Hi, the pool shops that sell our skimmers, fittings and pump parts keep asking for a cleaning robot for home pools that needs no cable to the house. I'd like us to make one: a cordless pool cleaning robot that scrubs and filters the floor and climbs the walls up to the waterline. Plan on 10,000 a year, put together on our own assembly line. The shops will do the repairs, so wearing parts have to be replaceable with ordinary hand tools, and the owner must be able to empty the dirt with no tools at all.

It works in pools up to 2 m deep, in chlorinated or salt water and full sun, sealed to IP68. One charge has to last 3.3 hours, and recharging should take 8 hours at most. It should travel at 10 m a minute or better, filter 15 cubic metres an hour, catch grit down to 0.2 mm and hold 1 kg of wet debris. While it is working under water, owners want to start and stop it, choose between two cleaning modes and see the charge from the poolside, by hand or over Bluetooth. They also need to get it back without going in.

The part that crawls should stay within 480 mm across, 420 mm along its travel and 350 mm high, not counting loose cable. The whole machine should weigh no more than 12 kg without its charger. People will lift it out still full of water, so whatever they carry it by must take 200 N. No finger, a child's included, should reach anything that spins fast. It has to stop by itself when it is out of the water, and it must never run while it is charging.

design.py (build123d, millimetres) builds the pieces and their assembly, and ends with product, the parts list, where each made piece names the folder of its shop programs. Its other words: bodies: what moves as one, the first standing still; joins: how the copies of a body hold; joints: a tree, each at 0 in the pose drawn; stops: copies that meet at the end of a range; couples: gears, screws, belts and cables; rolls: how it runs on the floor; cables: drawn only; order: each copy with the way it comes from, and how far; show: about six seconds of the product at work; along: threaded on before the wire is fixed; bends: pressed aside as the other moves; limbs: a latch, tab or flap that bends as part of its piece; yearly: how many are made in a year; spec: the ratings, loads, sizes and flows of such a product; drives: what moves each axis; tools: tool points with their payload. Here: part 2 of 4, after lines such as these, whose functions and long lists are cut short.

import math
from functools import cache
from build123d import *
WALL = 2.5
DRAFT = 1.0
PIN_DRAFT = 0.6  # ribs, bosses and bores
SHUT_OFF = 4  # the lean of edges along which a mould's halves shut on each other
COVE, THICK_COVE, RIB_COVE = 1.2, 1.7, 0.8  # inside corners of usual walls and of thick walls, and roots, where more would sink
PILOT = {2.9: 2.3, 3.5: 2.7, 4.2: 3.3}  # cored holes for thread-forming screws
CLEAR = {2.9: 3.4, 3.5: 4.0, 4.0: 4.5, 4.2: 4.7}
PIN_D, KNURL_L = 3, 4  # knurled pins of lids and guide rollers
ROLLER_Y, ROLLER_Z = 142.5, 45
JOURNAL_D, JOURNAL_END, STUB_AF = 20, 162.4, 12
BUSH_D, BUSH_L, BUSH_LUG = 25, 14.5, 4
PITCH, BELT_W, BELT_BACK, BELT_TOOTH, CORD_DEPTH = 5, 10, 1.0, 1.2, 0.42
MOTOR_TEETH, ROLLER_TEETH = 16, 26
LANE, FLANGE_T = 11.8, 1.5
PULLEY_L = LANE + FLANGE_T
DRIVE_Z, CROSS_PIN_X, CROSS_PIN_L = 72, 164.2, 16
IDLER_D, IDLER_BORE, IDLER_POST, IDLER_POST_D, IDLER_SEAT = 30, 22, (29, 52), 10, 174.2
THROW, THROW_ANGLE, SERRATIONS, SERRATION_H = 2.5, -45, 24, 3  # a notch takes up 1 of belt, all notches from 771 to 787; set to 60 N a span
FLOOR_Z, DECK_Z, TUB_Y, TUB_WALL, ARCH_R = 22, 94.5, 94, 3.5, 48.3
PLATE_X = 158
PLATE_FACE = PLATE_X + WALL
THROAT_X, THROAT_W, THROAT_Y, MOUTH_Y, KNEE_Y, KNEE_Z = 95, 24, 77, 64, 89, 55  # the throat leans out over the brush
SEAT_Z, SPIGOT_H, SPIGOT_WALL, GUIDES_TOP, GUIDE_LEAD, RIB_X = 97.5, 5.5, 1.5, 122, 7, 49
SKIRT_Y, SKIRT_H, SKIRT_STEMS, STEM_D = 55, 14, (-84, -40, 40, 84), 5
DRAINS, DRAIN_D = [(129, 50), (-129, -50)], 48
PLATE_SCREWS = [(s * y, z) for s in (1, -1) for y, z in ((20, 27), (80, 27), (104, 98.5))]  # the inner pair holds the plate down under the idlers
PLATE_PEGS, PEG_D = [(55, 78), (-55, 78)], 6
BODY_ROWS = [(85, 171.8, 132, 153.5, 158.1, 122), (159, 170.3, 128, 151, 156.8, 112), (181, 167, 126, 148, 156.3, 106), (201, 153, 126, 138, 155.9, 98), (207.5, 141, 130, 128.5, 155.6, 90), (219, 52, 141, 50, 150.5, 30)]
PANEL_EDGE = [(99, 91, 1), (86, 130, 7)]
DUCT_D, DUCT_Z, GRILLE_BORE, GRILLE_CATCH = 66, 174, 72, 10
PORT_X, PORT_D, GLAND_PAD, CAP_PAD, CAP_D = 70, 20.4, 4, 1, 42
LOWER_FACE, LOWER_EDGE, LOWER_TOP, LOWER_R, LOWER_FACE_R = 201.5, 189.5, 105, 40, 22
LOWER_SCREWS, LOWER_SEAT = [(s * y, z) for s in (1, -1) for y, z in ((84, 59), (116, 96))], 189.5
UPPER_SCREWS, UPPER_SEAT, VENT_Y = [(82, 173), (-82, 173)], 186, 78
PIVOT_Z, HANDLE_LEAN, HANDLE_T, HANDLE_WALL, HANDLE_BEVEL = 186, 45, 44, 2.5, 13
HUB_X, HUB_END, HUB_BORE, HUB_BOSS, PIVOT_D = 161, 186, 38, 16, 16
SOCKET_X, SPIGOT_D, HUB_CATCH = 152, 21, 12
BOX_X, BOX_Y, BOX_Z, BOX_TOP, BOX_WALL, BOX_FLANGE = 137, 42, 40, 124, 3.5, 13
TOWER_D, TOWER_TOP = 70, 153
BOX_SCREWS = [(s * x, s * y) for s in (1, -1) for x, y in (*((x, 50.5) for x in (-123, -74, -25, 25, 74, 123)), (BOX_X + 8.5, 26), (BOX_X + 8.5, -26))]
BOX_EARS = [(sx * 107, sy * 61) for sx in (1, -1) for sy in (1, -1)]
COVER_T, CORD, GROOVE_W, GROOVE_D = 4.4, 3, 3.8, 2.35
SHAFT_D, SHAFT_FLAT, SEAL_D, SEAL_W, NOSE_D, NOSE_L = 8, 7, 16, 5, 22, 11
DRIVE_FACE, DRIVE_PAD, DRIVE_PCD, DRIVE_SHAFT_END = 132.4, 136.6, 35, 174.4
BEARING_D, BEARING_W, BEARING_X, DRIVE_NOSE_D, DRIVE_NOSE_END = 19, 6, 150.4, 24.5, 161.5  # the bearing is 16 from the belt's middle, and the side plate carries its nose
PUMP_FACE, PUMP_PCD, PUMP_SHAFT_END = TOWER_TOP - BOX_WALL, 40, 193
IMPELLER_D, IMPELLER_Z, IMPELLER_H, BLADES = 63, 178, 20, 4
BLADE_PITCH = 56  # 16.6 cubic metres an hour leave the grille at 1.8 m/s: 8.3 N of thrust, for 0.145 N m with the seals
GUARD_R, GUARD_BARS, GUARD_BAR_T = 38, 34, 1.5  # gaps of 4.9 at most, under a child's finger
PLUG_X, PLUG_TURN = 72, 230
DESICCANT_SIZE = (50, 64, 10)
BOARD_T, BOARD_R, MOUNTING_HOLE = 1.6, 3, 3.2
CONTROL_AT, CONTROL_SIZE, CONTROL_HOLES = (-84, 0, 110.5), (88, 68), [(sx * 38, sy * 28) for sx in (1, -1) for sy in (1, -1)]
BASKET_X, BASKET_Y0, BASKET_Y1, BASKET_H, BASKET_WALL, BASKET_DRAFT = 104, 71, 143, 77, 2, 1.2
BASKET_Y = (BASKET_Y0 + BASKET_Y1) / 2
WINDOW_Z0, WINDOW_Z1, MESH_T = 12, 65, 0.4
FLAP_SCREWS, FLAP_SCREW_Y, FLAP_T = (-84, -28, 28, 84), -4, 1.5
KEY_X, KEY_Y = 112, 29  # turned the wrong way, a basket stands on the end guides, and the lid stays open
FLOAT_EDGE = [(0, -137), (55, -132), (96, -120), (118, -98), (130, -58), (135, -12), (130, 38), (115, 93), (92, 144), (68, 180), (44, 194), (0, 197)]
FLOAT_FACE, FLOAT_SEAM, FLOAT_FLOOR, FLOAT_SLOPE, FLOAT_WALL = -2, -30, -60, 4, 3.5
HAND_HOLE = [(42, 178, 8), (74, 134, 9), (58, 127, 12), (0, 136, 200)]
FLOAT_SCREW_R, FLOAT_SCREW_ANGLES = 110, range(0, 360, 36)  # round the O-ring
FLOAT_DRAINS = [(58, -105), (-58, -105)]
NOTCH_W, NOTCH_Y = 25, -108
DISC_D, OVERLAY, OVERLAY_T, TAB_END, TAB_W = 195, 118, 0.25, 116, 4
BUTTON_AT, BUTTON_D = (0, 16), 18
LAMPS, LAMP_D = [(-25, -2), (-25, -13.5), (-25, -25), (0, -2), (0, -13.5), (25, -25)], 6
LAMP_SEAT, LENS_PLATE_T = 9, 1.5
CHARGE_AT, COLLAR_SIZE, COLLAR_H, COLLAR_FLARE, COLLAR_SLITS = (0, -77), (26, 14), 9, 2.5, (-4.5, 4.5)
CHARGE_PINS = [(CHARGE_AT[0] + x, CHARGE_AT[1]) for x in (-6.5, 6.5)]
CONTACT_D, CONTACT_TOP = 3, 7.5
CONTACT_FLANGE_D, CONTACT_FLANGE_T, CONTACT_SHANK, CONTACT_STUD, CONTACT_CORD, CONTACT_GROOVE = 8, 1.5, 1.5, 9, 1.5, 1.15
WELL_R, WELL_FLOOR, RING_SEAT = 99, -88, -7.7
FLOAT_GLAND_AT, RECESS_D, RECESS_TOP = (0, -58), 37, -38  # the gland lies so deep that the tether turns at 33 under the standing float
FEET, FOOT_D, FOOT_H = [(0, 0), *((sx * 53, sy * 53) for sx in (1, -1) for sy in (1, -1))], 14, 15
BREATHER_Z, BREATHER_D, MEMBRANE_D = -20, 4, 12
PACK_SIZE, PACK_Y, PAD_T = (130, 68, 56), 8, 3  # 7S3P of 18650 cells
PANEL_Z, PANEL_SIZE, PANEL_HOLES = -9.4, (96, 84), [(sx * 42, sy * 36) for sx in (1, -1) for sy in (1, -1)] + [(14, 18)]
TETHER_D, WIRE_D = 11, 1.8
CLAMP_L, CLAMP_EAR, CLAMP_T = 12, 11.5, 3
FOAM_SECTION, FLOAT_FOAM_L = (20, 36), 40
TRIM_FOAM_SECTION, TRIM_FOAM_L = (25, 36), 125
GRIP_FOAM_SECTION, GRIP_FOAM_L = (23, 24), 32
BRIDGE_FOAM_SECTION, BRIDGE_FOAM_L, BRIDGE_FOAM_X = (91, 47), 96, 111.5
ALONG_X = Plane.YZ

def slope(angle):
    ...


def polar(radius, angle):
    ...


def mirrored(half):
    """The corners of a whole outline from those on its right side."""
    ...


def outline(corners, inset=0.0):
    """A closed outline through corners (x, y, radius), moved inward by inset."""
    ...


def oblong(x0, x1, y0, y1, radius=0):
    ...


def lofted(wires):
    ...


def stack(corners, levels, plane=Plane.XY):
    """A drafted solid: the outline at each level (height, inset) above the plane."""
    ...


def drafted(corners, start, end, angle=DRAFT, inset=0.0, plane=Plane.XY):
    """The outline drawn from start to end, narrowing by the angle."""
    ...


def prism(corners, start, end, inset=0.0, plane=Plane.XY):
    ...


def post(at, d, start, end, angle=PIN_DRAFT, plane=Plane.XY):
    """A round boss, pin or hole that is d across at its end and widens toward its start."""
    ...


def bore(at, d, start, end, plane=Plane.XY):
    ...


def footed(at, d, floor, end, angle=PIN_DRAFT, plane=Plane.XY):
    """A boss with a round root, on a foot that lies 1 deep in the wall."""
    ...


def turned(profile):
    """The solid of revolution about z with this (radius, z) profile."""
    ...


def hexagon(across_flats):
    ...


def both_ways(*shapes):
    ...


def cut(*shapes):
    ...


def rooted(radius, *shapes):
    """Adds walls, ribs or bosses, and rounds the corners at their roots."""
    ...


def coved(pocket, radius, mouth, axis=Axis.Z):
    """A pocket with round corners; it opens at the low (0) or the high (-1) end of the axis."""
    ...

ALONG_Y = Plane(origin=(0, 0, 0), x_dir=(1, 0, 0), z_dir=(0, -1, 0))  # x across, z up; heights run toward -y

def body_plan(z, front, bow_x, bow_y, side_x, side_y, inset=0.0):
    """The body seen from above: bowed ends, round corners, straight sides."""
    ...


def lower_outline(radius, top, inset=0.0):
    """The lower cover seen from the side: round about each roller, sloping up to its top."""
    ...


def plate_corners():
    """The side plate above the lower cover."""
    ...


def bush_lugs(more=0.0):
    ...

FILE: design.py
@cache
def make_bush():
    r = BUSH_D / 2
    with BuildPart() as bush:
        add(turned([(0, -BUSH_L), (r - 0.7, -BUSH_L), (r - 0.15, -BUSH_L + 0.6), (r, 0), (17, 0), (17, 1.5), (0, 1.5)]))
        add(prism(bush_lugs(), -WALL + 0.2, 0.5))
        bearing = JOURNAL_D / 2 + 0.2
        mouth = bearing + (BUSH_L + 1) * slope(PIN_DRAFT)
        cut(turned([(0, 1.5), (bearing + 0.5, 1.5), (bearing, 1), (mouth, 0.5 - BUSH_L), (mouth + 0.5, -BUSH_L), (0, -BUSH_L)]))
    return bush.part


# ---------------------------------------------------------------- float


FLOAT_SCREWS = [polar(FLOAT_SCREW_R, a) for a in FLOAT_SCREW_ANGLES]
DISC_FLANGE_R = WELL_R + 4


def screw_ribs(inner, outer, root, tip):
    """A radial rib through each screw boss."""
    return [Rot(Z=a) * drafted(oblong(inner, outer, -1, 1), root, tip, PIN_DRAFT) for a in FLOAT_SCREW_ANGLES]


def float_wire(z, inset, tilt=0.0):
    points = [Vector(*p) for p in mirrored(FLOAT_EDGE)]
    guide = Edge.make_spline(points, periodic=True)
    moved = [p + Vector(0, 0, 1).cross(guide.tangent_at(p)) * inset for p in points]
    return Wire([Edge.make_spline([(p.X, p.Y, z + p.Y * slope(tilt)) for p in moved], periodic=True)])


def rounded_edge(radius, depth):
    """(height below the face, inset) round an edge of that radius, depth under the skin."""
    return [(radius - (radius - depth) * math.sin(math.radians(a)), radius - (radius - depth) * math.cos(math.radians(a))) for a in (0, 30, 60, 90)]


@cache
def float_form(side, depth=0.0):
    """The top (1) or bottom (-1) shell's shape, or what lies depth under its skin."""
    face, tilt, radius, lean, mitre = (FLOAT_FACE, 0, 7, 2, 0.4) if side > 0 else (FLOAT_FLOOR, FLOAT_SLOPE, 6, 1.5, 0.8)
    edge = rounded_edge(radius, depth)
    hull = lofted([float_wire(FLOAT_SEAM - side, depth), *(float_wire(face - side * below, lean + inset, tilt) for below, inset in edge)])
    top = face + slope(tilt) * 150
    hole = stack(mirrored(HAND_HOLE), [(FLOAT_SEAM - side * 2, -depth), (top - side * (4 + depth * mitre), -depth - 0.8), (top + side * (3 - depth * mitre), -depth - 7.8)])
    return hull - hole


def past_seam(side):
    return prism(oblong(-200, 200, -200, 250), FLOAT_SEAM, FLOAT_SEAM - side * 10)


def tab_corners():
    return oblong(-TAB_W / 2, TAB_W / 2, DISC_D / 2 - 2, TAB_END, TAB_W / 2 - 0.1)


@cache
def make_float_top():
    with BuildPart() as shell:
        add(float_form(1))
        cut(float_form(1, FLOAT_WALL), past_seam(1))
        cut(bore((0, 0), DISC_D + 1, FLOAT_FACE - 5, 1), prism(tab_corners(), FLOAT_FACE - 5, 1, -0.3))
        add([post(at, 7, FLOAT_FACE - 1, FLOAT_SEAM - 1) for at in FLOAT_SCREWS])
        add([rib & float_form(1, 1.5) for rib in screw_ribs(DISC_FLANGE_R + 0.6, 150, FLOAT_FACE - 1, FLOAT_FACE - 17)])  # they carry the clamping force to the O-ring
        cut(*(post(at, PILOT[3.5] - 0.4, FLOAT_SEAM - 2, FLOAT_FACE - 3, 0.5) for at in FLOAT_SCREWS))
    return shell.part


def notch(inset=0.0):
    return drafted(oblong(-NOTCH_W / 2, NOTCH_W / 2, -160, NOTCH_Y, 4), FLOAT_FLOOR - 12, FLOAT_SEAM + 1, DRAFT, inset - 0.6)


def well_inside():
    return [(WELL_R - 1.3, -4), (WELL_R - 2.3, WELL_FLOOR + 7), (WELL_R - 6.8, WELL_FLOOR + WALL)]


def well_outside(more=0.0):
    """Up to the edge that squeezes the O-ring."""
    return post((0, 0), 2 * (WELL_R + 1.2 + more), FLOAT_FLOOR - 10, RING_SEAT - GROOVE_D)


def gland_recess(more=0.0):
    return post(FLOAT_GLAND_AT, RECESS_D + 2 * more, WELL_FLOOR + more / 2, RECESS_TOP + more, 2)


def foot(at, depth=0.0):
    return post(at, FOOT_D - 2 * depth, WELL_FLOOR + 1 + depth, WELL_FLOOR - FOOT_H + depth, 2)


@cache
def make_float_bottom(drilled=True):
    with BuildPart() as shell:
        add(float_form(-1))
        room = float_form(-1, FLOAT_WALL) - notch(-FLOAT_WALL)
        round_hand = room.edges().filter_by(lambda e: abs(e.center().X) < 80 and 115 < e.center().Y < 184 and e.bounding_box().max.Z < FLOAT_SEAM - 10 and abs(e.tangent_at().Z) < 0.2)
        cut(room.fillet(COVE, round_hand), notch(), past_seam(-1))
        floor = Plane.XY.rotated((FLOAT_SLOPE, 0, 0)).moved(Pos(Z=FLOAT_FLOOR + FLOAT_WALL / 2))
        rooted(RIB_COVE, well_outside().split(floor, Keep.TOP))  # battery well
        rooted(RIB_COVE, turned([(0, FLOAT_FLOOR + 10), (WELL_R + 1.5, FLOAT_FLOOR + 10), (WELL_R + 0.3, WELL_FLOOR + 6), (WELL_R - 5.7, WELL_FLOOR), (0, WELL_FLOOR)]).split(floor, Keep.BOTTOM))
        cut(coved(turned([(0, -4), *well_inside(), (0, WELL_FLOOR + WALL)]), THICK_COVE, -1))
        rooted(RIB_COVE, *(post((x, y), 11.4, FLOAT_FLOOR + y * slope(FLOAT_SLOPE) + 1.2, FLOAT_SEAM) for x, y in FLOAT_SCREWS))
        add([rib.split(floor, Keep.TOP) for rib in screw_ribs(WELL_R, FLOAT_SCREW_R - 4, FLOAT_FLOOR - 10, FLOAT_SEAM - 2)])
        for x, y in FLOAT_SCREWS:
            skin = FLOAT_FLOOR + y * slope(FLOAT_SLOPE)
            cut(post((x, y), 7.4, skin - 2, FLOAT_SEAM - 3.5), bore((x, y), CLEAR[3.5], FLOAT_SEAM - 5, FLOAT_SEAM), bore((x, y), 7.3, FLOAT_SEAM - 1, FLOAT_SEAM + 1))
        cradle = oblong(-PACK_SIZE[0] / 2, PACK_SIZE[0] / 2, PACK_Y - PACK_SIZE[1] / 2, PACK_Y + PACK_SIZE[1] / 2, 0.8)
        rooted(RIB_COVE, drafted(cradle, WELL_FLOOR + 1, WELL_FLOOR + 20, PIN_DRAFT, -2.3) - drafted(cradle, WELL_FLOOR + 21, WELL_FLOOR, PIN_DRAFT, -0.5))
        rooted(COVE, gland_recess(WALL), *(foot(at) for at in FEET))
        cut(coved(gland_recess(), COVE, 0), bore(FLOAT_GLAND_AT, PORT_D, RECESS_TOP - 1, RECESS_TOP + 4), *(coved(foot(at, WALL), COVE, -1) for at in FEET))
        cut(*(bore(at, 5, FLOAT_FLOOR - 12, FLOAT_FLOOR) for at in FLOAT_DRAINS))
        if drilled:
            cut(bore((0, BREATHER_Z), BREATHER_D, 5 - WELL_R, -WELL_R - 5, ALONG_Y))
    return shell.part


def collar_corners():
    (x, y), (length, width) = CHARGE_AT, COLLAR_SIZE
    return oblong(x - length / 2, x + length / 2, y - width / 2, y + width / 2, width / 2 - 1)


PACK_TOP = WELL_FLOOR + WALL + PAD_T * 0.7 + PACK_SIZE[2]


@cache
def make_disc():
    """The float's top bears on its flange right above the O-ring."""
    r, under, lips = DISC_D / 2, FLOAT_FACE - FLOAT_WALL, RING_SEAT - 3.4
    inside, outside = WELL_R - GROOVE_W / 2, WELL_R + GROOVE_W / 2
    with BuildPart() as disc:
        with BuildSketch(Plane.XZ) as section:
            Polygon((0, 0), (0, -WALL), (inside - 2.1, -WALL), (inside - 1.9, lips), (inside - 0.1, lips), (inside, RING_SEAT), (outside, RING_SEAT), (outside + 0.1, lips), (DISC_FLANGE_R - 0.1, lips), (DISC_FLANGE_R, RING_SEAT + 1), (DISC_FLANGE_R - 0.05, under), (r, under), (r - 0.15, 0), align=None)
            fillet(section.vertices().group_by(Axis.Y)[-1].sort_by(Axis.X)[-1], 2)
        revolve(axis=Axis.Z)
        add(drafted(tab_corners(), RING_SEAT + 0.3, -0.2, DRAFT))
        x, y = CHARGE_AT
        collar = stack(collar_corners(), [(0, -COLLAR_FLARE), (0.8, -1), (COLLAR_FLARE, -0.15), (COLLAR_H, 0)]) - stack(collar_corners(), [(0, 1.7), (COLLAR_H - 0.6, 1.55), (COLLAR_H, 1)])
        add(collar.cut(*(drafted(oblong(x + at - 0.6, x + at + 0.6, y - 12, y + 12), 0, COLLAR_H, -DRAFT) for at in COLLAR_SLITS)))  # the slits drain it
        add(drafted(oblong(x - 1, x + 1, y + COLLAR_SIZE[1] / 2 - 3, y + COLLAR_SIZE[1] / 2 - 1), 0, COLLAR_H - 1.5, DRAFT))  # keys the charger's plug
        cut(prism(oblong(-OVERLAY / 2, OVERLAY / 2, -OVERLAY / 2, OVERLAY / 2, 10), -OVERLAY_T, 1, -0.3))
        add([post(at, 6, -1, PANEL_Z) for at in PANEL_HOLES])
        cut(*(post(at, PILOT[2.9] - 0.2, PANEL_Z - 1, -WALL, 0.5) for at in PANEL_HOLES))
        add([post((sx * 56, PACK_Y + sy * 22), 9, -1, PACK_TOP) - post((sx * 56, PACK_Y + sy * 22), 5.6, PACK_TOP - 1, -WALL) for sx in (1, -1) for sy in (1, -1)])  # hold the pack down
        cut(*(bore(at, LAMP_SEAT, -4, 1) for at in LAMPS), bore(BUTTON_AT, BUTTON_D, -4, 1))
        cut(*(bore(at, CONTACT_D + 0.1, -4, 0) + bore(at, CONTACT_D + 2.5 * CONTACT_CORD, -CONTACT_GROOVE, 0) for at in CHARGE_PINS))
    return disc.part


@cache
def make_overlay():
    with BuildPart() as overlay:
        with BuildSketch():
            RectangleRounded(OVERLAY, OVERLAY, 10)
            with Locations(LAMPS):
                Circle(LAMP_D / 2 + 0.2, mode=Mode.SUBTRACT)
            with Locations(BUTTON_AT):
                Circle(BUTTON_D / 2 + 0.3, mode=Mode.SUBTRACT)
        extrude(amount=OVERLAY_T)
    return overlay.part


@cache
def make_lamp_lens():
    """Six domes on one plate, which is bonded under the disc; the overlay's adhesive seals over their shoulders."""
    r, seat, shoulder = LAMP_D / 2, LAMP_SEAT / 2 - 0.15, WALL - OVERLAY_T
    across, along = zip(*LAMPS)
    with BuildPart() as lens:
        add(prism(oblong(min(across), max(across), min(along), max(along), 0.5), -LENS_PLATE_T, 0, -LAMP_SEAT / 2 - 2))
        with Locations(LAMPS):
            add(turned([(0, 0), (seat, 0), (seat, shoulder), (r, shoulder), (r, WALL), (r - 1, WALL + 0.6), (0, WALL + 0.7)]))
            cut(post((0, 0), 5, -2, 0.9, 5))
    return lens.part


@cache
def make_button():
    """A silicone key: the board squeezes its skirt by 12% against the disc, its web flexes, and its stem stands 0.5 off the switch."""
    r, foot = BUTTON_D / 2 + 0.25, (PANEL_Z + WALL) / 0.88
    with BuildPart() as button:
        add(turned([(0, -1.4), (2.5, -1.4), (2.7, 2), (r - 2, 2), (r - 1.5, foot), (r + 1, foot), (r + 1.3, 0), (r, 0), (r, WALL), (r - 1, WALL + 0.7), (0, WALL + 0.9)]))
    return button.part


def contact_profile(stud):
    """A charge pin as (radius, z) from the face that squeezes its O-ring, with a stud of that diameter."""
    r, flange = CONTACT_D / 2, CONTACT_FLANGE_D / 2
    return [(0, -CONTACT_STUD), (stud / 2 - 0.2, -CONTACT_STUD), (stud / 2, 0.3 - CONTACT_STUD), (stud / 2, -CONTACT_SHANK - 0.3), (r, -CONTACT_SHANK), (r, 0), (flange - 0.2, 0), (flange, 0.2), (flange, CONTACT_FLANGE_T - 0.3), (flange - 0.3, CONTACT_FLANGE_T), (r + 0.2, CONTACT_FLANGE_T), (r, CONTACT_FLANGE_T + 0.2), (r, CONTACT_TOP - 0.8), (r - 0.6, CONTACT_TOP), (0, CONTACT_TOP)]


@cache
def make_charge_pin():
    """Solid and sealed in the disc, so the socket needs no cap; it is dead until the board finds the charger."""
    with BuildPart() as pin:
        add(turned(contact_profile(CONTACT_D)))
    return pin.part


@cache
def make_cable_clamp():
    """One of two like halves, along z from their seam, with the cable along y. Their ridges bite the jacket, and they bear on the gland's end."""
    r, half = TETHER_D / 2, CLAMP_L / 2
    with BuildPart() as clamp:
        add(bore((0, 0), TETHER_D + 2 * WALL, -half, half, ALONG_Y) & drafted(oblong(-12, 12, -half, half), 0, 12, PIN_DRAFT))
        add(drafted(oblong(-CLAMP_EAR - 4, CLAMP_EAR + 4, -half, half, 3), 0, CLAMP_T, PIN_DRAFT))
        add(post((CLAMP_EAR, 0), 6, 1, r + WALL))
        ridges = [(r - bite, z + along) for z in (-half / 2, half / 2) for bite, along in ((0.1, -1), (0.7, -0.3), (0.7, 0.3), (0.1, 1))]
        cut(Rot(X=90) * turned([(0, -half), (r + 0.4, -half), (r - 0.1, 0.8 - half), *ridges, (r - 0.1, half - 0.8), (r + 0.4, half), (0, half)]))
        cut(bore((CLAMP_EAR, 0), PILOT[2.9], 0, 10), bore((-CLAMP_EAR, 0), CLEAR[2.9], 0, 10))
    return clamp.part


# ---------------------------------------------------------------- chassis and side plates


def tub_side(depth=0.0):
    """The tub between the rollers, seen from the side."""
    lean = (DECK_Z - FLOOR_Z) * slope(DRAFT)
    return mirrored([(TUB_Y - lean - depth, FLOOR_Z + depth, 3.5 - depth * 0.8), (TUB_Y - depth + 0.1, DECK_Z + 3, 0)])


def deck_slab(start, end, inset):
    return Solid.extrude(Face(body_plan(start, *BODY_ROWS[0][1:], inset)), (0, 0, end - start))


def throat_corners():
    """Where a throat meets its basket."""
    return oblong(-THROAT_X, THROAT_X, -THROAT_Y - THROAT_W, -THROAT_Y, 1.5)


def side_view(corners, start, end, angle, more=0.0):
    """These corners (y, z) drawn across the throat's length, with draft from start to end."""
    return prism([(y, z, 0) for y, z in corners], -110, 110, plane=ALONG_X) & drafted(oblong(-THROAT_X - more, THROAT_X + more, -150, 0), start, end, angle)


def throat_halves(more=0.0):
    """The front throat, parted from its knee to its inner top edge: the part that opens upward and the part that opens downward."""
    top = SEAT_Z - SPIGOT_H
    knee, edge = (-KNEE_Y, KNEE_Z), (-THROAT_Y - 2, top)
    upper = [knee, edge, (-THROAT_Y - THROAT_W - more, top), (-KNEE_Y - more - 0.01, KNEE_Z)][: 4 if more else 3]
    lower = [(-KNEE_Y - 0.4 - more, FLOOR_Z), (more - MOUTH_Y, FLOOR_Z), (more - THROAT_Y, top), edge, knee, *([(-KNEE_Y - more, KNEE_Z)] if more else [])]
    return side_view(upper, top, FLOOR_Z, PIN_DRAFT, more), side_view(lower, top, FLOOR_Z, -PIN_DRAFT, more)


def throat_walls():
    """Inside the tub, and where the throat bulges from it."""
    top, outer = SEAT_Z - SPIGOT_H, -THROAT_Y - THROAT_W - TUB_WALL - 0.3
    inside = [(TUB_WALL - MOUTH_Y, FLOOR_Z + 1), (TUB_WALL + 0.3 - THROAT_Y, top), (TUB_WALL + 0.2 - THROAT_Y, SEAT_Z), (outer + 0.1, SEAT_Z), (outer, DECK_Z - 1), (1.5 - TUB_Y, DECK_Z - 1), (2.5 - TUB_Y, FLOOR_Z + 1)]
    bulge = [(2 - TUB_Y, KNEE_Z - 5), (2 - TUB_Y, DECK_Z - 0.5), (outer - 1.2, DECK_Z - 0.5)]
    return side_view(inside, SEAT_Z, FLOOR_Z, -PIN_DRAFT, TUB_WALL), side_view(bulge, DECK_Z, FLOOR_Z, PIN_DRAFT, TUB_WALL)


def basket_socket():
    return stack(throat_corners(), [(SEAT_Z - SPIGOT_H, -SPIGOT_WALL - 0.25), (SEAT_Z - 1, -SPIGOT_WALL - 0.35), (SEAT_Z, -SPIGOT_WALL - 1.2)])


def fin(corners, at, plane):
    """A rib with these corners in the plane, 1.8 thick at its top and drafted down."""
    top, low = max(z for _, z in corners), min(z for _, z in corners)
    across = oblong(at - 0.9, at + 0.9, -200, 200) if plane is ALONG_X else oblong(-200, 200, -at - 0.9, -at + 0.9)
    return prism([(u, z, 0) for u, z in corners], at - 3, at + 3, plane=plane) & drafted(across, top, low, -PIN_DRAFT)


def basket_guides():
    """Sloped fins that lead the front basket onto its seat from every side: those on the deck, of which the outer three also back the end panel, and those on the throat."""
    _, front, bow_x, bow_y, *_ = BODY_ROWS[0]
    play = BASKET_H * slope(BASKET_DRAFT) - 0.5
    outer, inner, end, low, knee = play - BASKET_Y1, -BASKET_Y0 - play, BASKET_X - play, DECK_Z - 0.8, SEAT_Z + 3
    guides, on_throat = [], []
    for x in (-RIB_X, 0, RIB_X):
        back = (front - bow_y) * (x / bow_x) ** 2 + 5.8 - front
        guides.append(fin([(back, low), (back + 0.4, 127), (outer - GUIDE_LEAD - 1, 127), (outer - 0.1, knee), (outer, SEAT_Z), (outer + 10, SEAT_Z), (outer + 10.1, low)], x, ALONG_X))
    for s in (1, -1):
        on_throat.append(fin([(inner - 2, 40), (inner - 2, SEAT_Z), (inner, SEAT_Z), (inner + 0.1, knee), (inner + GUIDE_LEAD, GUIDES_TOP), (inner + GUIDE_LEAD + 2, GUIDES_TOP), (inner + GUIDE_LEAD + 3, 40)], s * RIB_X, ALONG_X))
        ramp = fin([(s * end, low), (s * (end + 0.1), knee), (s * (end + GUIDE_LEAD), GUIDES_TOP), (s * (end + GUIDE_LEAD), low)], BASKET_Y + KEY_Y, ALONG_Y)
        guides.append(ramp + fin([(outer - 1, low), (outer - 0.7, GUIDES_TOP), (-BASKET_Y - 5, GUIDES_TOP), (-BASKET_Y - 4.7, low)], s * (end + GUIDE_LEAD + 0.4), ALONG_X))
    return guides, on_throat


def side_boss(y, z, foot):
    """A screw boss that lies on the floor or the deck, against the side."""
    return prism([(y + 3.7, foot - 1, 0), (y + 3.4, z + 3.5, 3.2), (y - 3.4, z + 3.5, 3.2), (y - 3.7, foot - 1, 0)], PLATE_X - 17, PLATE_X - (WALL + 0.3 if z > DECK_Z else 1), plane=ALONG_X)


def drain_holes(at):
    """Four openings round the hub that holds a drain flap."""
    spokes = [Pos(*at) * Rot(Z=a) * prism(oblong(-30, 30, -1.5, 1.5), 0, 30) for a in (0, 90)]
    return bore(at, DRAIN_D - 10, FLOOR_Z - 1, FLOOR_Z + 4).cut(bore(at, 12, 0, 30), *spokes) + bore(at, STEM_D, FLOOR_Z - 1, FLOOR_Z + 4)


@cache
def make_chassis():
    arch = lambda radius: bore((-ROLLER_Y, ROLLER_Z), 2 * radius, -PLATE_X - 1, PLATE_X + 1, ALONG_X)
    tub = prism([(y, z, 0) for y, z, _ in tub_side(TUB_WALL)], -PLATE_X, PLATE_X, plane=ALONG_X) & drafted(oblong(-PLATE_X, PLATE_X, -150, 150), DECK_Z + 1, FLOOR_Z, PIN_DRAFT, TUB_WALL - 0.4)
    (throat, bulge), (on_deck, on_throat) = throat_walls(), basket_guides()
    with BuildPart() as chassis:
        add(prism(tub_side(), -PLATE_X, PLATE_X, plane=ALONG_X))
        add(deck_slab(DECK_Z - TUB_WALL, DECK_Z, 0.25))
        add(both_ways(bulge))
        under_deck = chassis.edges().filter_by_position(Axis.Z, DECK_Z - TUB_WALL - 0.1, DECK_Z - TUB_WALL + 0.1)
        fillet(under_deck.filter_by(lambda e: abs(e.center().Y) < TUB_Y + 12 and abs(e.center().X) < PLATE_X - 10), THICK_COVE)
        cut(prism(oblong(-200, 200, -200, 200), DECK_Z, 120), coved(tub, COVE, -1))
        cut(*both_ways(prism(oblong(-PANEL_EDGE[0][0] - 0.5, PANEL_EDGE[0][0] + 0.5, -200, -150), 80, 100) - deck_slab(70, 110, 1.9)))
        add(both_ways(arch(ARCH_R + 3) & deck_slab(DECK_Z - 1, 110, 5.5)))
        cut(*both_ways(arch(ARCH_R) & prism(oblong(-200, 200, -200, 0), 90, 100)))
        rooted((COVE + RIB_COVE) / 2, *both_ways(throat))
        for guide in both_ways(*on_deck):
            rooted(RIB_COVE, guide)
        add(both_ways(*on_throat))
        for half in throat_halves():
            corners = half.edges().filter_by(lambda e: abs(e.tangent_at().Z) > 0.5 and not -KNEE_Y < e.center().Y < -THROAT_Y)
            cut(*both_ways(half.fillet(COVE, corners)))
        cut(*both_ways(basket_socket()))
        add(both_ways(*(side_boss(y, z, DECK_Z if z > DECK_Z else FLOOR_Z + TUB_WALL) for y, z in PLATE_SCREWS)))
        cut(*both_ways(*(bore(at, PILOT[3.5], PLATE_X - 15.5, PLATE_X + 1, ALONG_X) for at in PLATE_SCREWS), *(bore(at, PEG_D + 0.1, PLATE_X - 5, PLATE_X + 1, ALONG_X) for at in PLATE_PEGS)))
        cut(*both_ways(*(drafted(oblong(PLATE_X - 15, PLATE_X - 5, y - 1.8, y + 1.8), DECK_Z - 4, DECK_Z - 0.2, 3) for y, z in PLATE_SCREWS if z > DECK_Z)))
        rooted(RIB_COVE, *(post(at, 7, FLOOR_Z + 1, BOX_Z - COVER_T) for at in BOX_EARS))
        cut(*(post(at, PILOT[3.5] - 0.2, BOX_Z, FLOOR_Z + 2, 0.5) for at in BOX_EARS))
        rooted(RIB_COVE, *(drafted(oblong(x - 0.9, x + 0.9, 1 - MOUTH_Y, MOUTH_Y - 1), FLOOR_Z + 1, FLOOR_Z + 8, PIN_DRAFT) - both_ways(throat_halves()[1]) for x in (-60, 0, 60)))
        cut(*(drain_holes(at) for at in DRAINS), *both_ways(*(bore((x, -SKIRT_Y), STEM_D, FLOOR_Z - 1, FLOOR_Z + 4) for x in SKIRT_STEMS)))
        cut(*both_ways(prism(nose_notch(), PLATE_X - 5, PLATE_X + 1, plane=ALONG_X)))
    return chassis.part


def nose_notch():
    r = DRIVE_NOSE_D / 2 + 0.8
    return mirrored([(r, DRIVE_Z - r, r - 0.5), (r + 0.8, DECK_Z + 2, 0)])


def barbed_stem():
    """A rubber stem as (radius, z), which is pulled through the tub's floor."""
    r = STEM_D / 2
    return [(r, 0), *((r + out, TUB_WALL + z) for out, z in ((0, 0), (0.7, 0), (0.7, 0.5), (-1, 4), (-1.2, 8), (-r, 8)))]


@cache
def make_skirt():
    """It keeps the suction at the floor, and folds over a drain cover."""
    with BuildPart() as skirt:
        add(drafted(oblong(-THROAT_X, THROAT_X, -5, 5, 2), 0, -2, DRAFT))
        add(drafted(oblong(-THROAT_X + 2, THROAT_X - 2, -0.8, 0.8), -1, -SKIRT_H, DRAFT))
        with Locations([(x, 0) for x in SKIRT_STEMS]):
            add(turned([(0, 0), *barbed_stem()]))
    return skirt.part


@cache
def make_drain_flap():
    """Suction holds it shut; out of the pool the water in the tub pushes it open."""
    with BuildPart() as flap:
        add(turned([(0, -2.2), (6, -2.2), (DRAIN_D / 2, -1), (DRAIN_D / 2, 0), *barbed_stem()]))
    return flap.part


ROLLER_SEATS = [(ROLLER_Y, ROLLER_Z), (-ROLLER_Y, ROLLER_Z)]
IDLER_POSTS = [(s * IDLER_POST[0], IDLER_POST[1]) for s in (1, -1)]


def cover_bosses():
    """Where a side cover is screwed on: place, seat, screw."""
    return [(at, LOWER_SEAT, 3.5) for at in LOWER_SCREWS] + [(at, UPPER_SEAT, 2.9) for at in UPPER_SCREWS]


def nose_spigot(s):
    """The arc inside the lower cover's round end, which takes a knock on the bumper."""
    r = LOWER_R - WALL + 0.05
    ring = turned([(r - 2.2, -1), (r, -1), (r - 0.1, 6), (r - 0.9, 7), (r - 2.05, 7)])
    sector = drafted([(0, 0, 0), *((s * y, z, 0) for y, z in (polar(2 * r, a) for a in (-125, -70, -15, 35)))], -1, 8, 10)
    return Location(ALONG_X) * Pos(s * ROLLER_Y, ROLLER_Z, PLATE_FACE) * (ring & sector)


def gusset(at, angle):
    blade = lofted(Pos(Z=z) * outline(oblong(2.6, reach, -t, t)) for z, reach, t in ((-1, 12, 1), (22, 3.2, 0.75)))
    return Location(ALONG_X) * Pos(*at, PLATE_FACE) * Rot(Z=angle) * blade


def serration():
    r = IDLER_BORE / 2 - THROW - 0.1
    return [(*polar(r - 0.7 * (k % 2), 180 * k / SERRATIONS), 0) for k in range(2 * SERRATIONS)]

@cache
def make_side_plate():
    inner, pivot, nose = PLATE_FACE - BUSH_L, (0, PIVOT_Z), (0, DRIVE_Z)
    with BuildPart() as plate:
        add(Solid.extrude(ALONG_X.offset(PLATE_X) * Face(lower_outline(LOWER_R, 87)), (WALL, 0, 0)))
        add(prism(plate_corners(), PLATE_X, PLATE_FACE, plane=ALONG_X))
        rooted(RIB_COVE, *(drafted(oblong(-130, 130, z - 0.9, z + 0.9), PLATE_FACE - 1, PLATE_FACE + 9, PIN_DRAFT, plane=ALONG_X) for z in (92.5, 114)))
        rooted(RIB_COVE, *(post(at, BUSH_D + 5, PLATE_X + 1, inner, plane=ALONG_X) for at in ROLLER_SEATS))
        rooted(RIB_COVE, *(nose_spigot(s) for s in (1, -1)))
        for y, z in ROLLER_SEATS:
            cut(post((y, z), BUSH_D + 0.1, PLATE_FACE + 0.5, inner - 0.5, plane=ALONG_X), Pos(0, y, z) * prism(bush_lugs(0.1), PLATE_X + 0.1, PLATE_FACE + 1, plane=ALONG_X))
        add([footed(at, 2 * screw, PLATE_FACE, seat, plane=ALONG_X) for at, seat, screw in cover_bosses()])
        add([gusset((y, z), a) for y, z in LOWER_SCREWS for a in ((270, 90 - math.copysign(90, y)) if z > DECK_Z else (0, 90, 180))])
        for at, seat, screw in cover_bosses():
            cut(post(at, PILOT[screw] - 0.2, seat + 1, seat - 12.5, 0.5, ALONG_X), post(at, screw, PLATE_X - 1, seat - 14, plane=ALONG_X))
        for y, z in IDLER_POSTS:
            rooted(RIB_COVE, post((y, z), IDLER_BORE + 1, PLATE_FACE - 1, PLATE_FACE + SERRATION_H, plane=ALONG_X))
            cut(Pos(0, y, z) * prism(serration(), PLATE_FACE, PLATE_FACE + SERRATION_H, -0.08, ALONG_X))
            add(post((y, z), IDLER_POST_D - 0.3, PLATE_FACE - 1, IDLER_SEAT, plane=ALONG_X))
            cut(post((y, z), PILOT[4.2] - 0.2, IDLER_SEAT + 1, PLATE_FACE - 0.5, 0.5, ALONG_X))
        rooted(RIB_COVE, post(pivot, SPIGOT_D - 0.1, PLATE_X + 1, SOCKET_X - WALL, plane=ALONG_X))
        rooted(RIB_COVE, post(pivot, 8.4, SOCKET_X - 1, SOCKET_X - 16, plane=ALONG_X))
        add(bore(pivot, SPIGOT_D + 2, PLATE_X + 1, HUB_X, ALONG_X))
        cut(post(pivot, PIVOT_D + 0.35, HUB_X + 0.5, SOCKET_X, plane=ALONG_X), post(pivot, PILOT[4.2] - 0.2, SOCKET_X + 1, SOCKET_X - 14.5, 0.5, ALONG_X))
        add([Location(ALONG_X) * Pos(*at, PLATE_X) * turned([(0, 1), (PEG_D / 2, 1), (PEG_D / 2, -2.2), (PEG_D / 2 - 0.8, -3), (0, -3)]) for at in PLATE_PEGS])
        cut(*(post(at, 2.6, PLATE_FACE + 1, PLATE_X - 1.5, plane=ALONG_X) for at in PLATE_PEGS), *(bore(at, CLEAR[3.5], PLATE_X - 1, PLATE_FACE + 1, ALONG_X) for at in PLATE_SCREWS))
        cut(bore(nose, DRIVE_NOSE_D + 0.2, PLATE_X - 1, PLATE_FACE + 1, ALONG_X))
    return plate.part


def foam_bar(length, section=FOAM_SECTION):
    with BuildPart() as bar:
        Box(*section, length)
    return bar.part


@cache
def make_trim_foam():
    return foam_bar(TRIM_FOAM_L, TRIM_FOAM_SECTION)


@cache
def make_bridge_foam():
    return foam_bar(BRIDGE_FOAM_L, BRIDGE_FOAM_SECTION)


@cache
def make_grip_foam():
    return foam_bar(GRIP_FOAM_L, GRIP_FOAM_SECTION)


@cache
def make_float_foam():
    return foam_bar(FLOAT_FOAM_L)


# ---------------------------------------------------------------- belt drive


def pitch_radius(teeth):
    return teeth * PITCH / (2 * math.pi)


def tip_radius(teeth):
    return pitch_radius(teeth) - CORD_DEPTH


def toothed(teeth):
    """A T5 pulley's outline, with a groove on the x axis."""
    tip = tip_radius(teeth)
    root = tip - BELT_TOOTH - 0.3
    groove = [(tip, -1.55), (root, -0.85), (root, 0.85), (tip, 1.55)]
    return [(*polar(r, 360 * k / teeth + math.degrees(across / r)), 0) for k in range(teeth) for r, across in groove]


def cored(hub, rim, start, end, ribs):
    """The pockets between a wheel's hub and rim, with ribs between them."""
    pocket = turned([(hub, start), (rim, start), (rim - 0.2, end), (hub + 0.2, end)])
    return pocket.cut(*(Rot(Z=360 * k / ribs) * drafted(oblong(0, rim + 1, -0.9, 0.9), 2 * end - start, 2 * start - end, PIN_DRAFT, -0.15) for k in range(ribs))) if ribs else pocket


FLANGE_SHEET, FLANGE_D = 1, 46


@cache
def make_roller_pulley():
    with BuildPart() as pulley:
        add(bore((0, 0), FLANGE_D, 0, FLANGE_T))
        add(drafted(toothed(ROLLER_TEETH), FLANGE_T, PULLEY_L, PIN_DRAFT))
        cut(*(coved(pocket, COVE, -1) for pocket in cored(9.3, tip_radius(ROLLER_TEETH) - 3.6, PULLEY_L + 0.1, 2, 6).solids()))
        cut(stack(hexagon(STUB_AF), [(0, -1.2), (1.2, -0.06), (PULLEY_L, 0.07)]))
    return pulley.part


@cache
def make_pulley_flange():
    with BuildPart() as flange:
        with BuildSketch():
            Circle(FLANGE_D / 2)
            Circle(CLEAR[4.2] / 2, mode=Mode.SUBTRACT)
        extrude(amount=FLANGE_SHEET)
    return flange.part


def flatted(start, end):
    """The seat for the pump shaft's end, with its flat toward +y."""
    flat, step = SHAFT_FLAT - SHAFT_D / 2 + 0.07, end - FLAT_L + 0.5
    return post((0, 0), SHAFT_D + 0.14, start, end) - drafted(oblong(-6, 6, flat, 7), end, max(start - 1, step), PIN_DRAFT)


FLAT_L = 12
PULLEY_SEAT = DRIVE_SHAFT_END - JOURNAL_END


@cache
def make_motor_pulley():
    """The notch in its hub takes the torque from the shaft's cross pin."""
    top, pin, reach = PULLEY_SEAT + WALL, CROSS_PIN_X - JOURNAL_END, CROSS_PIN_L / 2 + 0.3
    with BuildPart() as pulley:
        add(drafted(toothed(MOTOR_TEETH), PULLEY_L, 0, PIN_DRAFT))
        add(bore((0, 0), 2 * tip_radius(MOTOR_TEETH) + 5, PULLEY_L, top))
        cut(cored(6.4, 8.9, top + 0.1, pin + 3.8, 0), cored(6.4, 8.9, -0.1, pin + 1.5, 0) - drafted(oblong(-10, 10, -3.6, 3.6), PULLEY_L, -1, PIN_DRAFT))
        cut(post((0, 0), SHAFT_D + 0.06, -1, PULLEY_SEAT), bore((0, 0), 3.4, 0, top))
        cut(stack(oblong(-reach, reach, -PIN_D / 2, PIN_D / 2), [(0, -0.5), (0.5, -0.1), (pin + 1.8, -0.06)]))
    return pulley.part


ECCENTRIC_X = PLATE_FACE + 0.2


@cache
def make_eccentric():
    """Along z from its foot, whose serrations lock in the side plate. With the screw slackened it is drawn out and turned by its hexagon."""
    head, seat, axis = JOURNAL_END + PULLEY_L - ECCENTRIC_X, IDLER_SEAT - ECCENTRIC_X, (THROW, 0)
    top = head + 3
    pocket = post(axis, IDLER_BORE - 5, top + 1, SERRATION_H + WALL) - post((0, 0), IDLER_POST_D + 4, SERRATION_H, top + 1)
    with BuildPart() as eccentric:
        add(prism(serration(), 0, SERRATION_H))
        add(post(axis, IDLER_BORE - 0.13, head, SERRATION_H))
        add(Pos(*axis) * prism(hexagon(IDLER_BORE + 2), head, top))
        cut(pocket & drafted(oblong(1.5, 20, -20, 20), top + 1, 0, PIN_DRAFT))
        cut(post((0, 0), IDLER_POST_D - 0.2, -0.1, seat), bore((0, 0), CLEAR[4.2], 0, top), post((0, 0), 9.5, top + 1, seat + WALL))
    return eccentric.part


@cache
def make_idler():
    length = LANE - 0.2
    with BuildPart() as idler:
        add(post((0, 0), IDLER_D - 0.2, length, 0))
        cut(post((0, 0), IDLER_BORE + 0.15, length + 0.1, -0.1))
    return idler.part


def idler_turn(s):
    """How the rear (1) or front (-1) eccentric of the right side is turned on its post."""
    return 90 + s * (THROW_ANGLE - 90)


@cache
def belt_laps():
    """From the rear roller over the top, for each wheel: centre, pitch radius (negative on the belt's back), the belt's heading as it arrives, its length on the wheel, and the span that follows."""
    y, z = (at + throw for at, throw in zip(IDLER_POST, polar(THROW, THROW_ANGLE)))
    roller, back = pitch_radius(ROLLER_TEETH), CORD_DEPTH - BELT_BACK - IDLER_D / 2
    wheels = [(ROLLER_Y, ROLLER_Z, roller), (y, z, back), (0, DRIVE_Z, pitch_radius(MOTOR_TEETH)), (-y, z, back), (-ROLLER_Y, ROLLER_Z, roller)]
    spans = []
    for (ay, az, ra), (by, bz, rb) in zip(wheels, wheels[1:] + wheels[:1]):
        apart = math.hypot(by - ay, bz - az)
        skew = math.asin((rb - ra) / apart)
        spans.append((math.atan2(bz - az, by - ay) - skew, apart * math.cos(skew)))
    return [(Vector(y, z), r, come, abs(r) * ((go - come) * math.copysign(1, r) % math.tau), span) for (y, z, r), (come, _), (go, span) in zip(wheels, spans[-1:] + spans, spans)]


def belt_length(wheels=5):
    """Along the pitch line, up to that wheel or all round."""
    return sum(arc + span for *_, arc, span in belt_laps()[:wheels])


def on_belt(s, out=0.0):
    """The place s along the pitch line, and so far outside it."""
    s %= belt_length()
    for centre, r, come, arc, span in belt_laps():
        if s <= arc + span + 1e-6:
            along = Vector(*polar(1, math.degrees(come + min(s, arc) / r)))
            return centre + Vector(along.Y, -along.X) * (r + out) + along * max(s - arc, 0)
        s -= arc + span


def belt_teeth():
    count = round(belt_length() / PITCH)
    return [k * belt_length() / count for k in range(count)]


@cache
def make_long_belt():
    tooth = [(-1.3, -CORD_DEPTH), (-0.75, -CORD_DEPTH - BELT_TOOTH), (0.75, -CORD_DEPTH - BELT_TOOTH), (1.3, -CORD_DEPTH)]
    back = lambda s: on_belt(s, BELT_BACK - CORD_DEPTH)
    with BuildPart() as belt:
        with BuildSketch():
            with BuildLine():
                for k, (*_, arc, span) in enumerate(belt_laps()):
                    start = belt_length(k)
                    ThreePointArc(back(start), back(start + arc / 2), back(start + arc))
                    Line(back(start + arc), back(start + arc + span))
            make_face()
            add(Face(Wire.make_polygon([on_belt(at + s, out) for at in belt_teeth() for s, out in tooth])), mode=Mode.SUBTRACT)
        extrude(amount=BELT_W, dir=(0, 0, 1))
    return belt.part


def in_mesh(y):
    """The turn at which the right side's pulley at y takes one of the belt's teeth in a groove."""
    k, (centre, *_, arc, _) = next((k, lap) for k, lap in enumerate(belt_laps()) if lap[0].X == y)
    tooth = on_belt(min(belt_teeth(), key=lambda s: abs(s - belt_length(k) - arc / 2))) - centre
    return Rot(Z=math.degrees(math.atan2(tooth.Y, tooth.X)))


# ---------------------------------------------------------------- sealed motor unit


def box_corners():
    return oblong(-BOX_X, BOX_X, -BOX_Y, BOX_Y, 10)


def box_form(depth=0.0):
    """The box and its tower, or what lies depth under their skin."""
    lean = (BOX_TOP - BOX_Z) * slope(DRAFT)
    shell = stack(box_corners(), [(BOX_Z - depth, depth - depth * slope(DRAFT)), (BOX_TOP - 3 - depth * 0.4, depth + lean), (BOX_TOP - depth, depth * 0.4 + lean + 3)])
    tower = post((0, 0), TOWER_D - 2 * depth, BOX_TOP - 8, TOWER_TOP - depth, DRAFT)
    return shell, coved(tower, THICK_COVE + BOX_WALL - depth, 0)


def bolt_circle(pcd):
    return [polar(pcd / 2, 45 + 90 * k) for k in range(4)]


DRIVE_SCREWS = [(y, DRIVE_Z + z) for y, z in bolt_circle(DRIVE_PCD)]
CONTROL_POSTS = [(CONTROL_AT[0] + x, y) for x, y in CONTROL_HOLES]
FLANGE_H, SOCKET_THREAD, BEARING_PRESS = 4, 16, 0.08


def drive_bore():
    """Through the right nose: the motor's pilot and the inner seal, a grease room, then the bearing and the outer seal."""
    seal, bearing, past = SEAL_D / 2, (BEARING_D - BEARING_PRESS) / 2, DRIVE_FACE + 3 + SEAL_W
    return Location(ALONG_X) * Pos(0, DRIVE_Z) * turned([(0, DRIVE_FACE - 1), (seal, DRIVE_FACE - 1), (seal, past), (seal + 0.2, past + 1), (seal + 0.35, BEARING_X), (bearing, BEARING_X), (bearing, DRIVE_NOSE_END - 0.5), (bearing + 0.5, DRIVE_NOSE_END), (0, DRIVE_NOSE_END)])


@cache
def make_motor_box():
    r, (shell, tower) = DRIVE_NOSE_D / 2, box_form()
    nose = turned([(0, DRIVE_PAD - 2), (r + 0.28, DRIVE_PAD - 2), (r, DRIVE_NOSE_END - 0.8), (r - 0.8, DRIVE_NOSE_END), (0, DRIVE_NOSE_END)])
    with BuildPart() as box:
        add(shell)
        rooted(THICK_COVE, tower, drafted(box_corners(), BOX_Z, BOX_Z + FLANGE_H, DRAFT, -BOX_FLANGE))
        rooted(RIB_COVE, *(post(at, 7, BOX_Z + 1, BOX_Z + 13) for at in BOX_SCREWS))
        rooted(RIB_COVE, post((0, 0), NOSE_D, TOWER_TOP - 1, TOWER_TOP + NOSE_L), *both_ways(Location(ALONG_X) * Pos(0, DRIVE_Z) * nose))
        add(both_ways(*(bore(at, 9.4, DRIVE_PAD - 2, DRIVE_PAD, ALONG_X) for at in DRIVE_SCREWS)))
        cut(*box_form(BOX_WALL))
        add(both_ways(*(prism([(y + s * 3, z, 0) for s, z in ((-0.9, DRIVE_Z - 18), (0.9, DRIVE_Z - 18), (1.2, BOX_TOP - 2), (-1.2, BOX_TOP - 2))], DRIVE_FACE, DRIVE_FACE + 2, plane=ALONG_X) & box_form(1)[0] for y, _ in DRIVE_SCREWS[:2])))
        rooted(RIB_COVE, *(post(at, 6, BOX_TOP - 1, CONTROL_AT[2]) for at in CONTROL_POSTS))
        cut(*(post(at, PILOT[2.9] - 0.2, CONTROL_AT[2] - 1, BOX_TOP - BOX_WALL, 0.5) for at in CONTROL_POSTS))
        cut(*(post(at, PILOT[3.5] - 0.2, BOX_Z - 1, BOX_Z + 11, 0.5) for at in BOX_SCREWS))
        cut(bore((0, 0), SEAL_D, PUMP_FACE - 1, TOWER_TOP + NOSE_L + 1), *(bore(at, CLEAR[4.0], PUMP_FACE - 1, TOWER_TOP + 1) for at in bolt_circle(PUMP_PCD)))
        cut(*both_ways(drive_bore(), *(bore(at, CLEAR[4.0], DRIVE_FACE - 1, DRIVE_PAD + 1, ALONG_X) for at in DRIVE_SCREWS)))
        cut(*both_ways(*(bore(at, 9.6, DRIVE_PAD, DRIVE_PAD + 2, ALONG_X) for at in DRIVE_SCREWS)), bore((PLUG_X, 0), SOCKET_THREAD + 0.3, BOX_TOP - 5, BOX_TOP + 1))
        chamfer(box.edges().filter_by(GeomType.CIRCLE).group_by(Axis.Z)[-1].sort_by(SortBy.RADIUS)[0], 0.5)
    return box.part


GASKET_INSET = -1  # the cord's line, against the box's outer wall


@cache
def make_box_cover():
    with BuildPart() as cover:
        add(drafted(box_corners(), 0, -COVER_T, DRAFT, -BOX_FLANGE))
        add([post(at, 11, -COVER_T, 0, DRAFT) + drafted(oblong(at[0] - 5.4, at[0] + 5.4, *sorted((at[1], at[1] * 0.8))), 0, -COVER_T, DRAFT) for at in BOX_EARS])
        cut(drafted(box_corners(), -COVER_T - 1, -3, 30, 5))
        add(drafted(box_corners(), -1, 3, 2, BOX_WALL + 0.3) - drafted(box_corners(), 4, 0, 2, BOX_WALL + 2.2))
        add([drafted(oblong(x - 1, x + 1, -BOX_Y + 4.5, BOX_Y - 4.5), -1, 3, 2) for x in (-115, -80, -45, 45, 80, 115)])
        pocket = oblong(*(s * side / 2 for side in DESICCANT_SIZE[:2] for s in (-1, 1)), 4)
        add(drafted(pocket, -1, 9, PIN_DRAFT, -1.7) - drafted(pocket, 10, 0, PIN_DRAFT, 0.25))
        cut(prism(box_corners(), -GROOVE_D, 1, GASKET_INSET - GROOVE_W / 2) - prism(box_corners(), -5, 2, GASKET_INSET + GROOVE_W / 2))
        cut(*(bore(at, CLEAR[3.5], -COVER_T - 1, 1) for at in BOX_SCREWS + BOX_EARS))
    return cover.part


@cache
def make_box_gasket():
    path = outline(box_corners(), GASKET_INSET)
    with BuildPart() as gasket:
        with BuildSketch(Plane(path @ 0, z_dir=path % 0)) as cord:
            Circle(CORD / 2)
        sweep(cord.sketch, path)
    return gasket.part


BLADE_ROWS = [(6, 5), (18, 9), (IMPELLER_D / 2, 12)]  # radius, half chord


def twisted(corners, more=0.0):
    """A solid along x about one blade's middle surface. Each corner is (share of the half chord, height off that surface, flare)."""
    rise = lambda r: BLADE_PITCH / (2 * math.pi * r)
    return lofted(ALONG_X.offset(r) * outline([(s * (chord + more + out), IMPELLER_H / 2 - s * (chord + more) * rise(r) + z, 0) for s, z, out in corners]) for r, chord in BLADE_ROWS)


def blade():
    """Thin at both edges. Turning anticlockwise from above, it drives the water up, and its drag tightens the shaft's screw."""
    return twisted([(-1, -0.45, 0), (0, -1.1, 0), (1, -0.45, 0), (1, 0.45, 0), (0, 1.1, 0), (-1, 0.45, 0)])


def under_blades():
    flare = IMPELLER_H * slope(SHUT_OFF)
    room = twisted([(-1, -IMPELLER_H, flare), (1, -IMPELLER_H, flare), (1, 0, 0), (-1, 0, 0)], 0.1)
    return [Rot(Z=360 * k / BLADES) * room for k in range(BLADES)]


@cache
def make_impeller():
    seat = PUMP_SHAFT_END - IMPELLER_Z
    with BuildPart() as impeller:
        with PolarLocations(0, BLADES):
            add(blade() & bore((0, 0), IMPELLER_D - 0.2, 0, IMPELLER_H))
        add(post((0, 0), 24, 0, IMPELLER_H, DRAFT) - under_blades())  # the hub is drafted away from the blades
        add([post((0, 0), 23, IMPELLER_H, 0, DRAFT) & room for room in under_blades()])
        cut(cored(6.6, 9.8, -0.1, IMPELLER_H - WALL, 0), bore((0, 0), 14, -1, seat - FLAT_L + 0.5))
        cut(flatted(-1, seat), bore((0, 0), 3.4, 0, IMPELLER_H), post((0, 0), 7, IMPELLER_H + 1, seat + WALL))
    return impeller.part


@cache
def make_impeller_guard():
    """Along z from the top of the motor box's tower to just under the duct. Its base lies inside its rim, and its bars reach in past the rim's edge, so the mould needs no slides."""
    nose, base, top, lean = NOSE_D / 2 - 0.04, TOWER_D / 2 - 5.5, DUCT_Z - TOWER_TOP - 0.4, slope(PIN_DRAFT)
    rim, outer, low = DUCT_D / 2 + 1, GUARD_R - 0.2, WALL - 0.2
    inner = rim - 0.2
    side = [(base - 1.5, 0.3, 0), (outer - 0.2, 0.3, 0), (outer, top - 1, 0), (inner, top - 1, 0), (inner - (top - 1 - low) * slope(SHUT_OFF), low, 0), (base - 1.5, low, 0)]
    bar = prism(side, -2, 2, plane=ALONG_Y) & drafted(oblong(10, 60, -GUARD_BAR_T / 2, GUARD_BAR_T / 2), top, 0, PIN_DRAFT)
    with BuildPart() as guard:
        add(turned([(nose + 1.15, 0), (base - 0.1, 0), (base, WALL), (nose + 2.2, WALL), (nose + 2.1, 8), (nose + (NOSE_L - 8) * lean, 8), (nose + (NOSE_L - 1.1) * lean, 1.1)]))
        cut(*(bore(at, 10.5, -1, WALL + 1) for at in bolt_circle(PUMP_PCD)))
        with PolarLocations(0, GUARD_BARS):
            add(bar)
        add(turned([(rim - 0.05, top - 2), (GUARD_R - 0.1, top - 2), (GUARD_R, top), (rim, top)]))
    return guard.part


def board(size, holes):
    with BuildPart() as bare:
        with BuildSketch():
            RectangleRounded(*size, BOARD_R)
            with Locations(holes):
                Circle(MOUNTING_HOLE / 2, mode=Mode.SUBTRACT)
        extrude(amount=BOARD_T)
    return bare.part


@cache
def make_control_board():
    return board(CONTROL_SIZE, CONTROL_HOLES)


@cache
def make_panel_board():
    return board(PANEL_SIZE, PANEL_HOLES)


@cache
def make_pack_pad():
    with BuildPart() as pad:
        with BuildSketch():
            RectangleRounded(PACK_SIZE[0] - 6, PACK_SIZE[1] - 6, 6)
        extrude(amount=PAD_T)
    return pad.part


# ---------------------------------------------------------------- filter baskets

BASKET_HALF = (BASKET_Y1 - BASKET_Y0) / 2
LATCH_W, LATCH_Z, LATCH_BARB, LATCH_FLEX = 20, -9, 1.4, 14  # from the rim
BREATHING_X = 60  # two windows of mesh in the cover let the air out
GRIP_H = 34  # 0.7 under the shut lid, which keeps the basket from floating off its seat


def basket_corners():
    return oblong(-BASKET_X, BASKET_X, -BASKET_HALF, BASKET_HALF, 4)


def inlet_corners():
    return [(x, y + BASKET_Y, r) for x, y, r in throat_corners()]


def basket_windows():
    """The openings of one long wall, as (from, to) along it."""
    return [(x - 22, x + 22) for x in (-73.5, -24.5, 24.5, 73.5)]


def side_openings():
    return [oblong(a, b, WINDOW_Z0, WINDOW_Z1, 3) for a, b in basket_windows()]


def end_opening():
    return oblong(-BASKET_HALF + 10, BASKET_HALF - 10, WINDOW_Z0, WINDOW_Z1, 3)


@cache
def make_basket():
    catch, tip = BASKET_H + LATCH_Z, BASKET_X + LATCH_BARB
    barb = [(BASKET_X - 1, catch, 0), (tip, catch, 0), (tip, catch + 0.8, 0), (BASKET_X - 1, catch + 6, 0)]
    with BuildPart() as basket:
        add(drafted(basket_corners(), BASKET_H, 0, BASKET_DRAFT))
        add(stack(inlet_corners(), [(0.5, -SPIGOT_WALL - 0.1), (1.8 - SPIGOT_H, -SPIGOT_WALL), (0.3 - SPIGOT_H, -0.7)]))
        add([drafted(oblong(*sorted((s * (BASKET_X - 3), s * KEY_X)), KEY_Y - 1.4, KEY_Y + 1.4), BASKET_H, 0, PIN_DRAFT) for s in (1, -1)])
        add(both_ways(prism(barb, -LATCH_W / 4, LATCH_W / 4, plane=ALONG_Y)))
        cut(drafted(basket_corners(), BASKET_H, BASKET_WALL, BASKET_DRAFT, BASKET_WALL), drafted(inlet_corners(), BASKET_WALL + 1, -SPIGOT_H, PIN_DRAFT, -0.1))
        cut(*(prism(opening, -50, 50, plane=ALONG_Y) for opening in side_openings()), prism(end_opening(), -120, 120, plane=ALONG_X))
        cut(*(bore((x, FLAP_SCREW_Y), CLEAR[2.9], -1, BASKET_WALL + 1) for x in FLAP_SCREWS))
    return basket.part


def latch_face(out):
    """A latch's inner face as (x, z), or what lies so far outside it; its end flares for a fingertip."""
    return [(BASKET_X + 0.15 + out, 0), (BASKET_X + 0.35 + out, -16 + out * 0.3), (BASKET_X + 3.8 + out * 0.85, -22 + out * 0.5)]


def latch_eye(end):
    return prism(oblong(-LATCH_W / 4 - 0.5, LATCH_W / 4 + 0.5, LATCH_Z - 0.2, LATCH_Z + 5.5), BASKET_X - 0.5, end, plane=ALONG_X)


@cache
def make_basket_cover():
    """It is pressed on; a fingertip under each latch, with about 8 N, frees it."""
    latch = [(BASKET_X - 1, 0), *latch_face(0), *reversed(latch_face(1.5)), (BASKET_X + 1.6, BASKET_WALL - 0.8), (BASKET_X + 0.8, BASKET_WALL), (BASKET_X - 1, BASKET_WALL)]
    with BuildPart() as cover:
        add(drafted(basket_corners(), 0, BASKET_WALL, DRAFT))
        add(drafted(basket_corners(), 0.5, -6, 3, BASKET_WALL + 0.15) - drafted(basket_corners(), -7, 0, 1, BASKET_WALL + 1.7))
        add(both_ways(prism([(x, z, 0) for x, z in latch], -LATCH_W / 2, LATCH_W / 2, plane=ALONG_Y) - latch_eye(KEY_X)))
        add(prism([(21, 1, 0), (19, GRIP_H, 6), (-19, GRIP_H, 6), (-21, 1, 0)], -2, 2, plane=ALONG_Y) & drafted(oblong(-30, 30, -1.3, 1.3), 0, GRIP_H + 1, PIN_DRAFT))
        across, along = BASKET_HALF - 10, (WINDOW_Z1 - WINDOW_Z0) / 2
        cut(*both_ways(prism(oblong(BREATHING_X - along, BREATHING_X + along, -across, across, 3), -1, 3)))
    return cover.part


STRIP_W, FLAP_OPEN = 12, 70  # the stream lifts the flap, which falls shut on the dirt when the pump stops
FLAP_X, FLAP_FROM, FLAP_TO = THROAT_X + 3, FLAP_SCREW_Y - STRIP_W / 2, 32


@cache
def make_intake_flap():
    with BuildPart() as flap:
        with BuildSketch():
            with Locations((0, (FLAP_FROM + FLAP_TO) / 2)):
                RectangleRounded(2 * FLAP_X, FLAP_TO - FLAP_FROM, 3)
            with Locations([(x, FLAP_SCREW_Y) for x in FLAP_SCREWS]):
                Circle(CLEAR[2.9] / 2, mode=Mode.SUBTRACT)
        extrude(amount=FLAP_T)
    return flap.part


@cache
def make_flap_strip():
    with BuildPart() as strip:
        add(drafted(oblong(-FLAP_X, FLAP_X, -STRIP_W / 2, STRIP_W / 2, 3), 0, WALL, DRAFT))
        rooted(RIB_COVE, *(post((x, 0), 6.4, WALL - 1, 8) for x in FLAP_SCREWS))
        cut(*(post((x, 0), PILOT[2.9] - 0.2, -1, 7, 0.5) for x in FLAP_SCREWS))  # the screws come from under the basket
    return strip.part


# ---------------------------------------------------------------- bought parts


def mesh_panel(width):
    with BuildPart() as mesh:
        Box(MESH_T, width, WINDOW_Z1 - WINDOW_Z0 + 7, align=(Align.MAX, Align.CENTER, Align.CENTER))
    return mesh.part


@cache
def make_side_mesh():
    return mesh_panel(2 * BASKET_X - 12)


@cache
def make_end_mesh():
    return mesh_panel(2 * BASKET_HALF - 13)


def pan_screw(d, length, head, height, point):
    with BuildPart() as screw:
        add(turned([(0, -length), (d * (0.1 if point > 1 else 0.38), -length), (d / 2, point - length), (d / 2, 0), (head / 2, 0), (head / 2, height * 0.55), (head * 0.33, height), (0, height)]))
        cut(*(Rot(Z=a) * stack(oblong(-head * 0.26, head * 0.26, -0.4, 0.4), [(height + 0.1, 0), (height * 0.4, 0.15)]) for a in (0, 90)))
    return screw.part


@cache
def tapping_screw(d, length):
    return pan_screw(d, length, 1.9 * d, 0.83 * d, 0.8 * d)


@cache
def machine_screw(d, length):
    return pan_screw(d, length, *{3: (5.6, 2.4), 4: (8, 3.1)}[d], 0.12 * d)


@cache
def dowel(d, length):
    with BuildPart() as pin:
        Cylinder(d / 2, length, align=(Align.CENTER, Align.CENTER, Align.MIN))
        chamfer(pin.edges().filter_by(GeomType.CIRCLE), 0.3)
    return pin.part
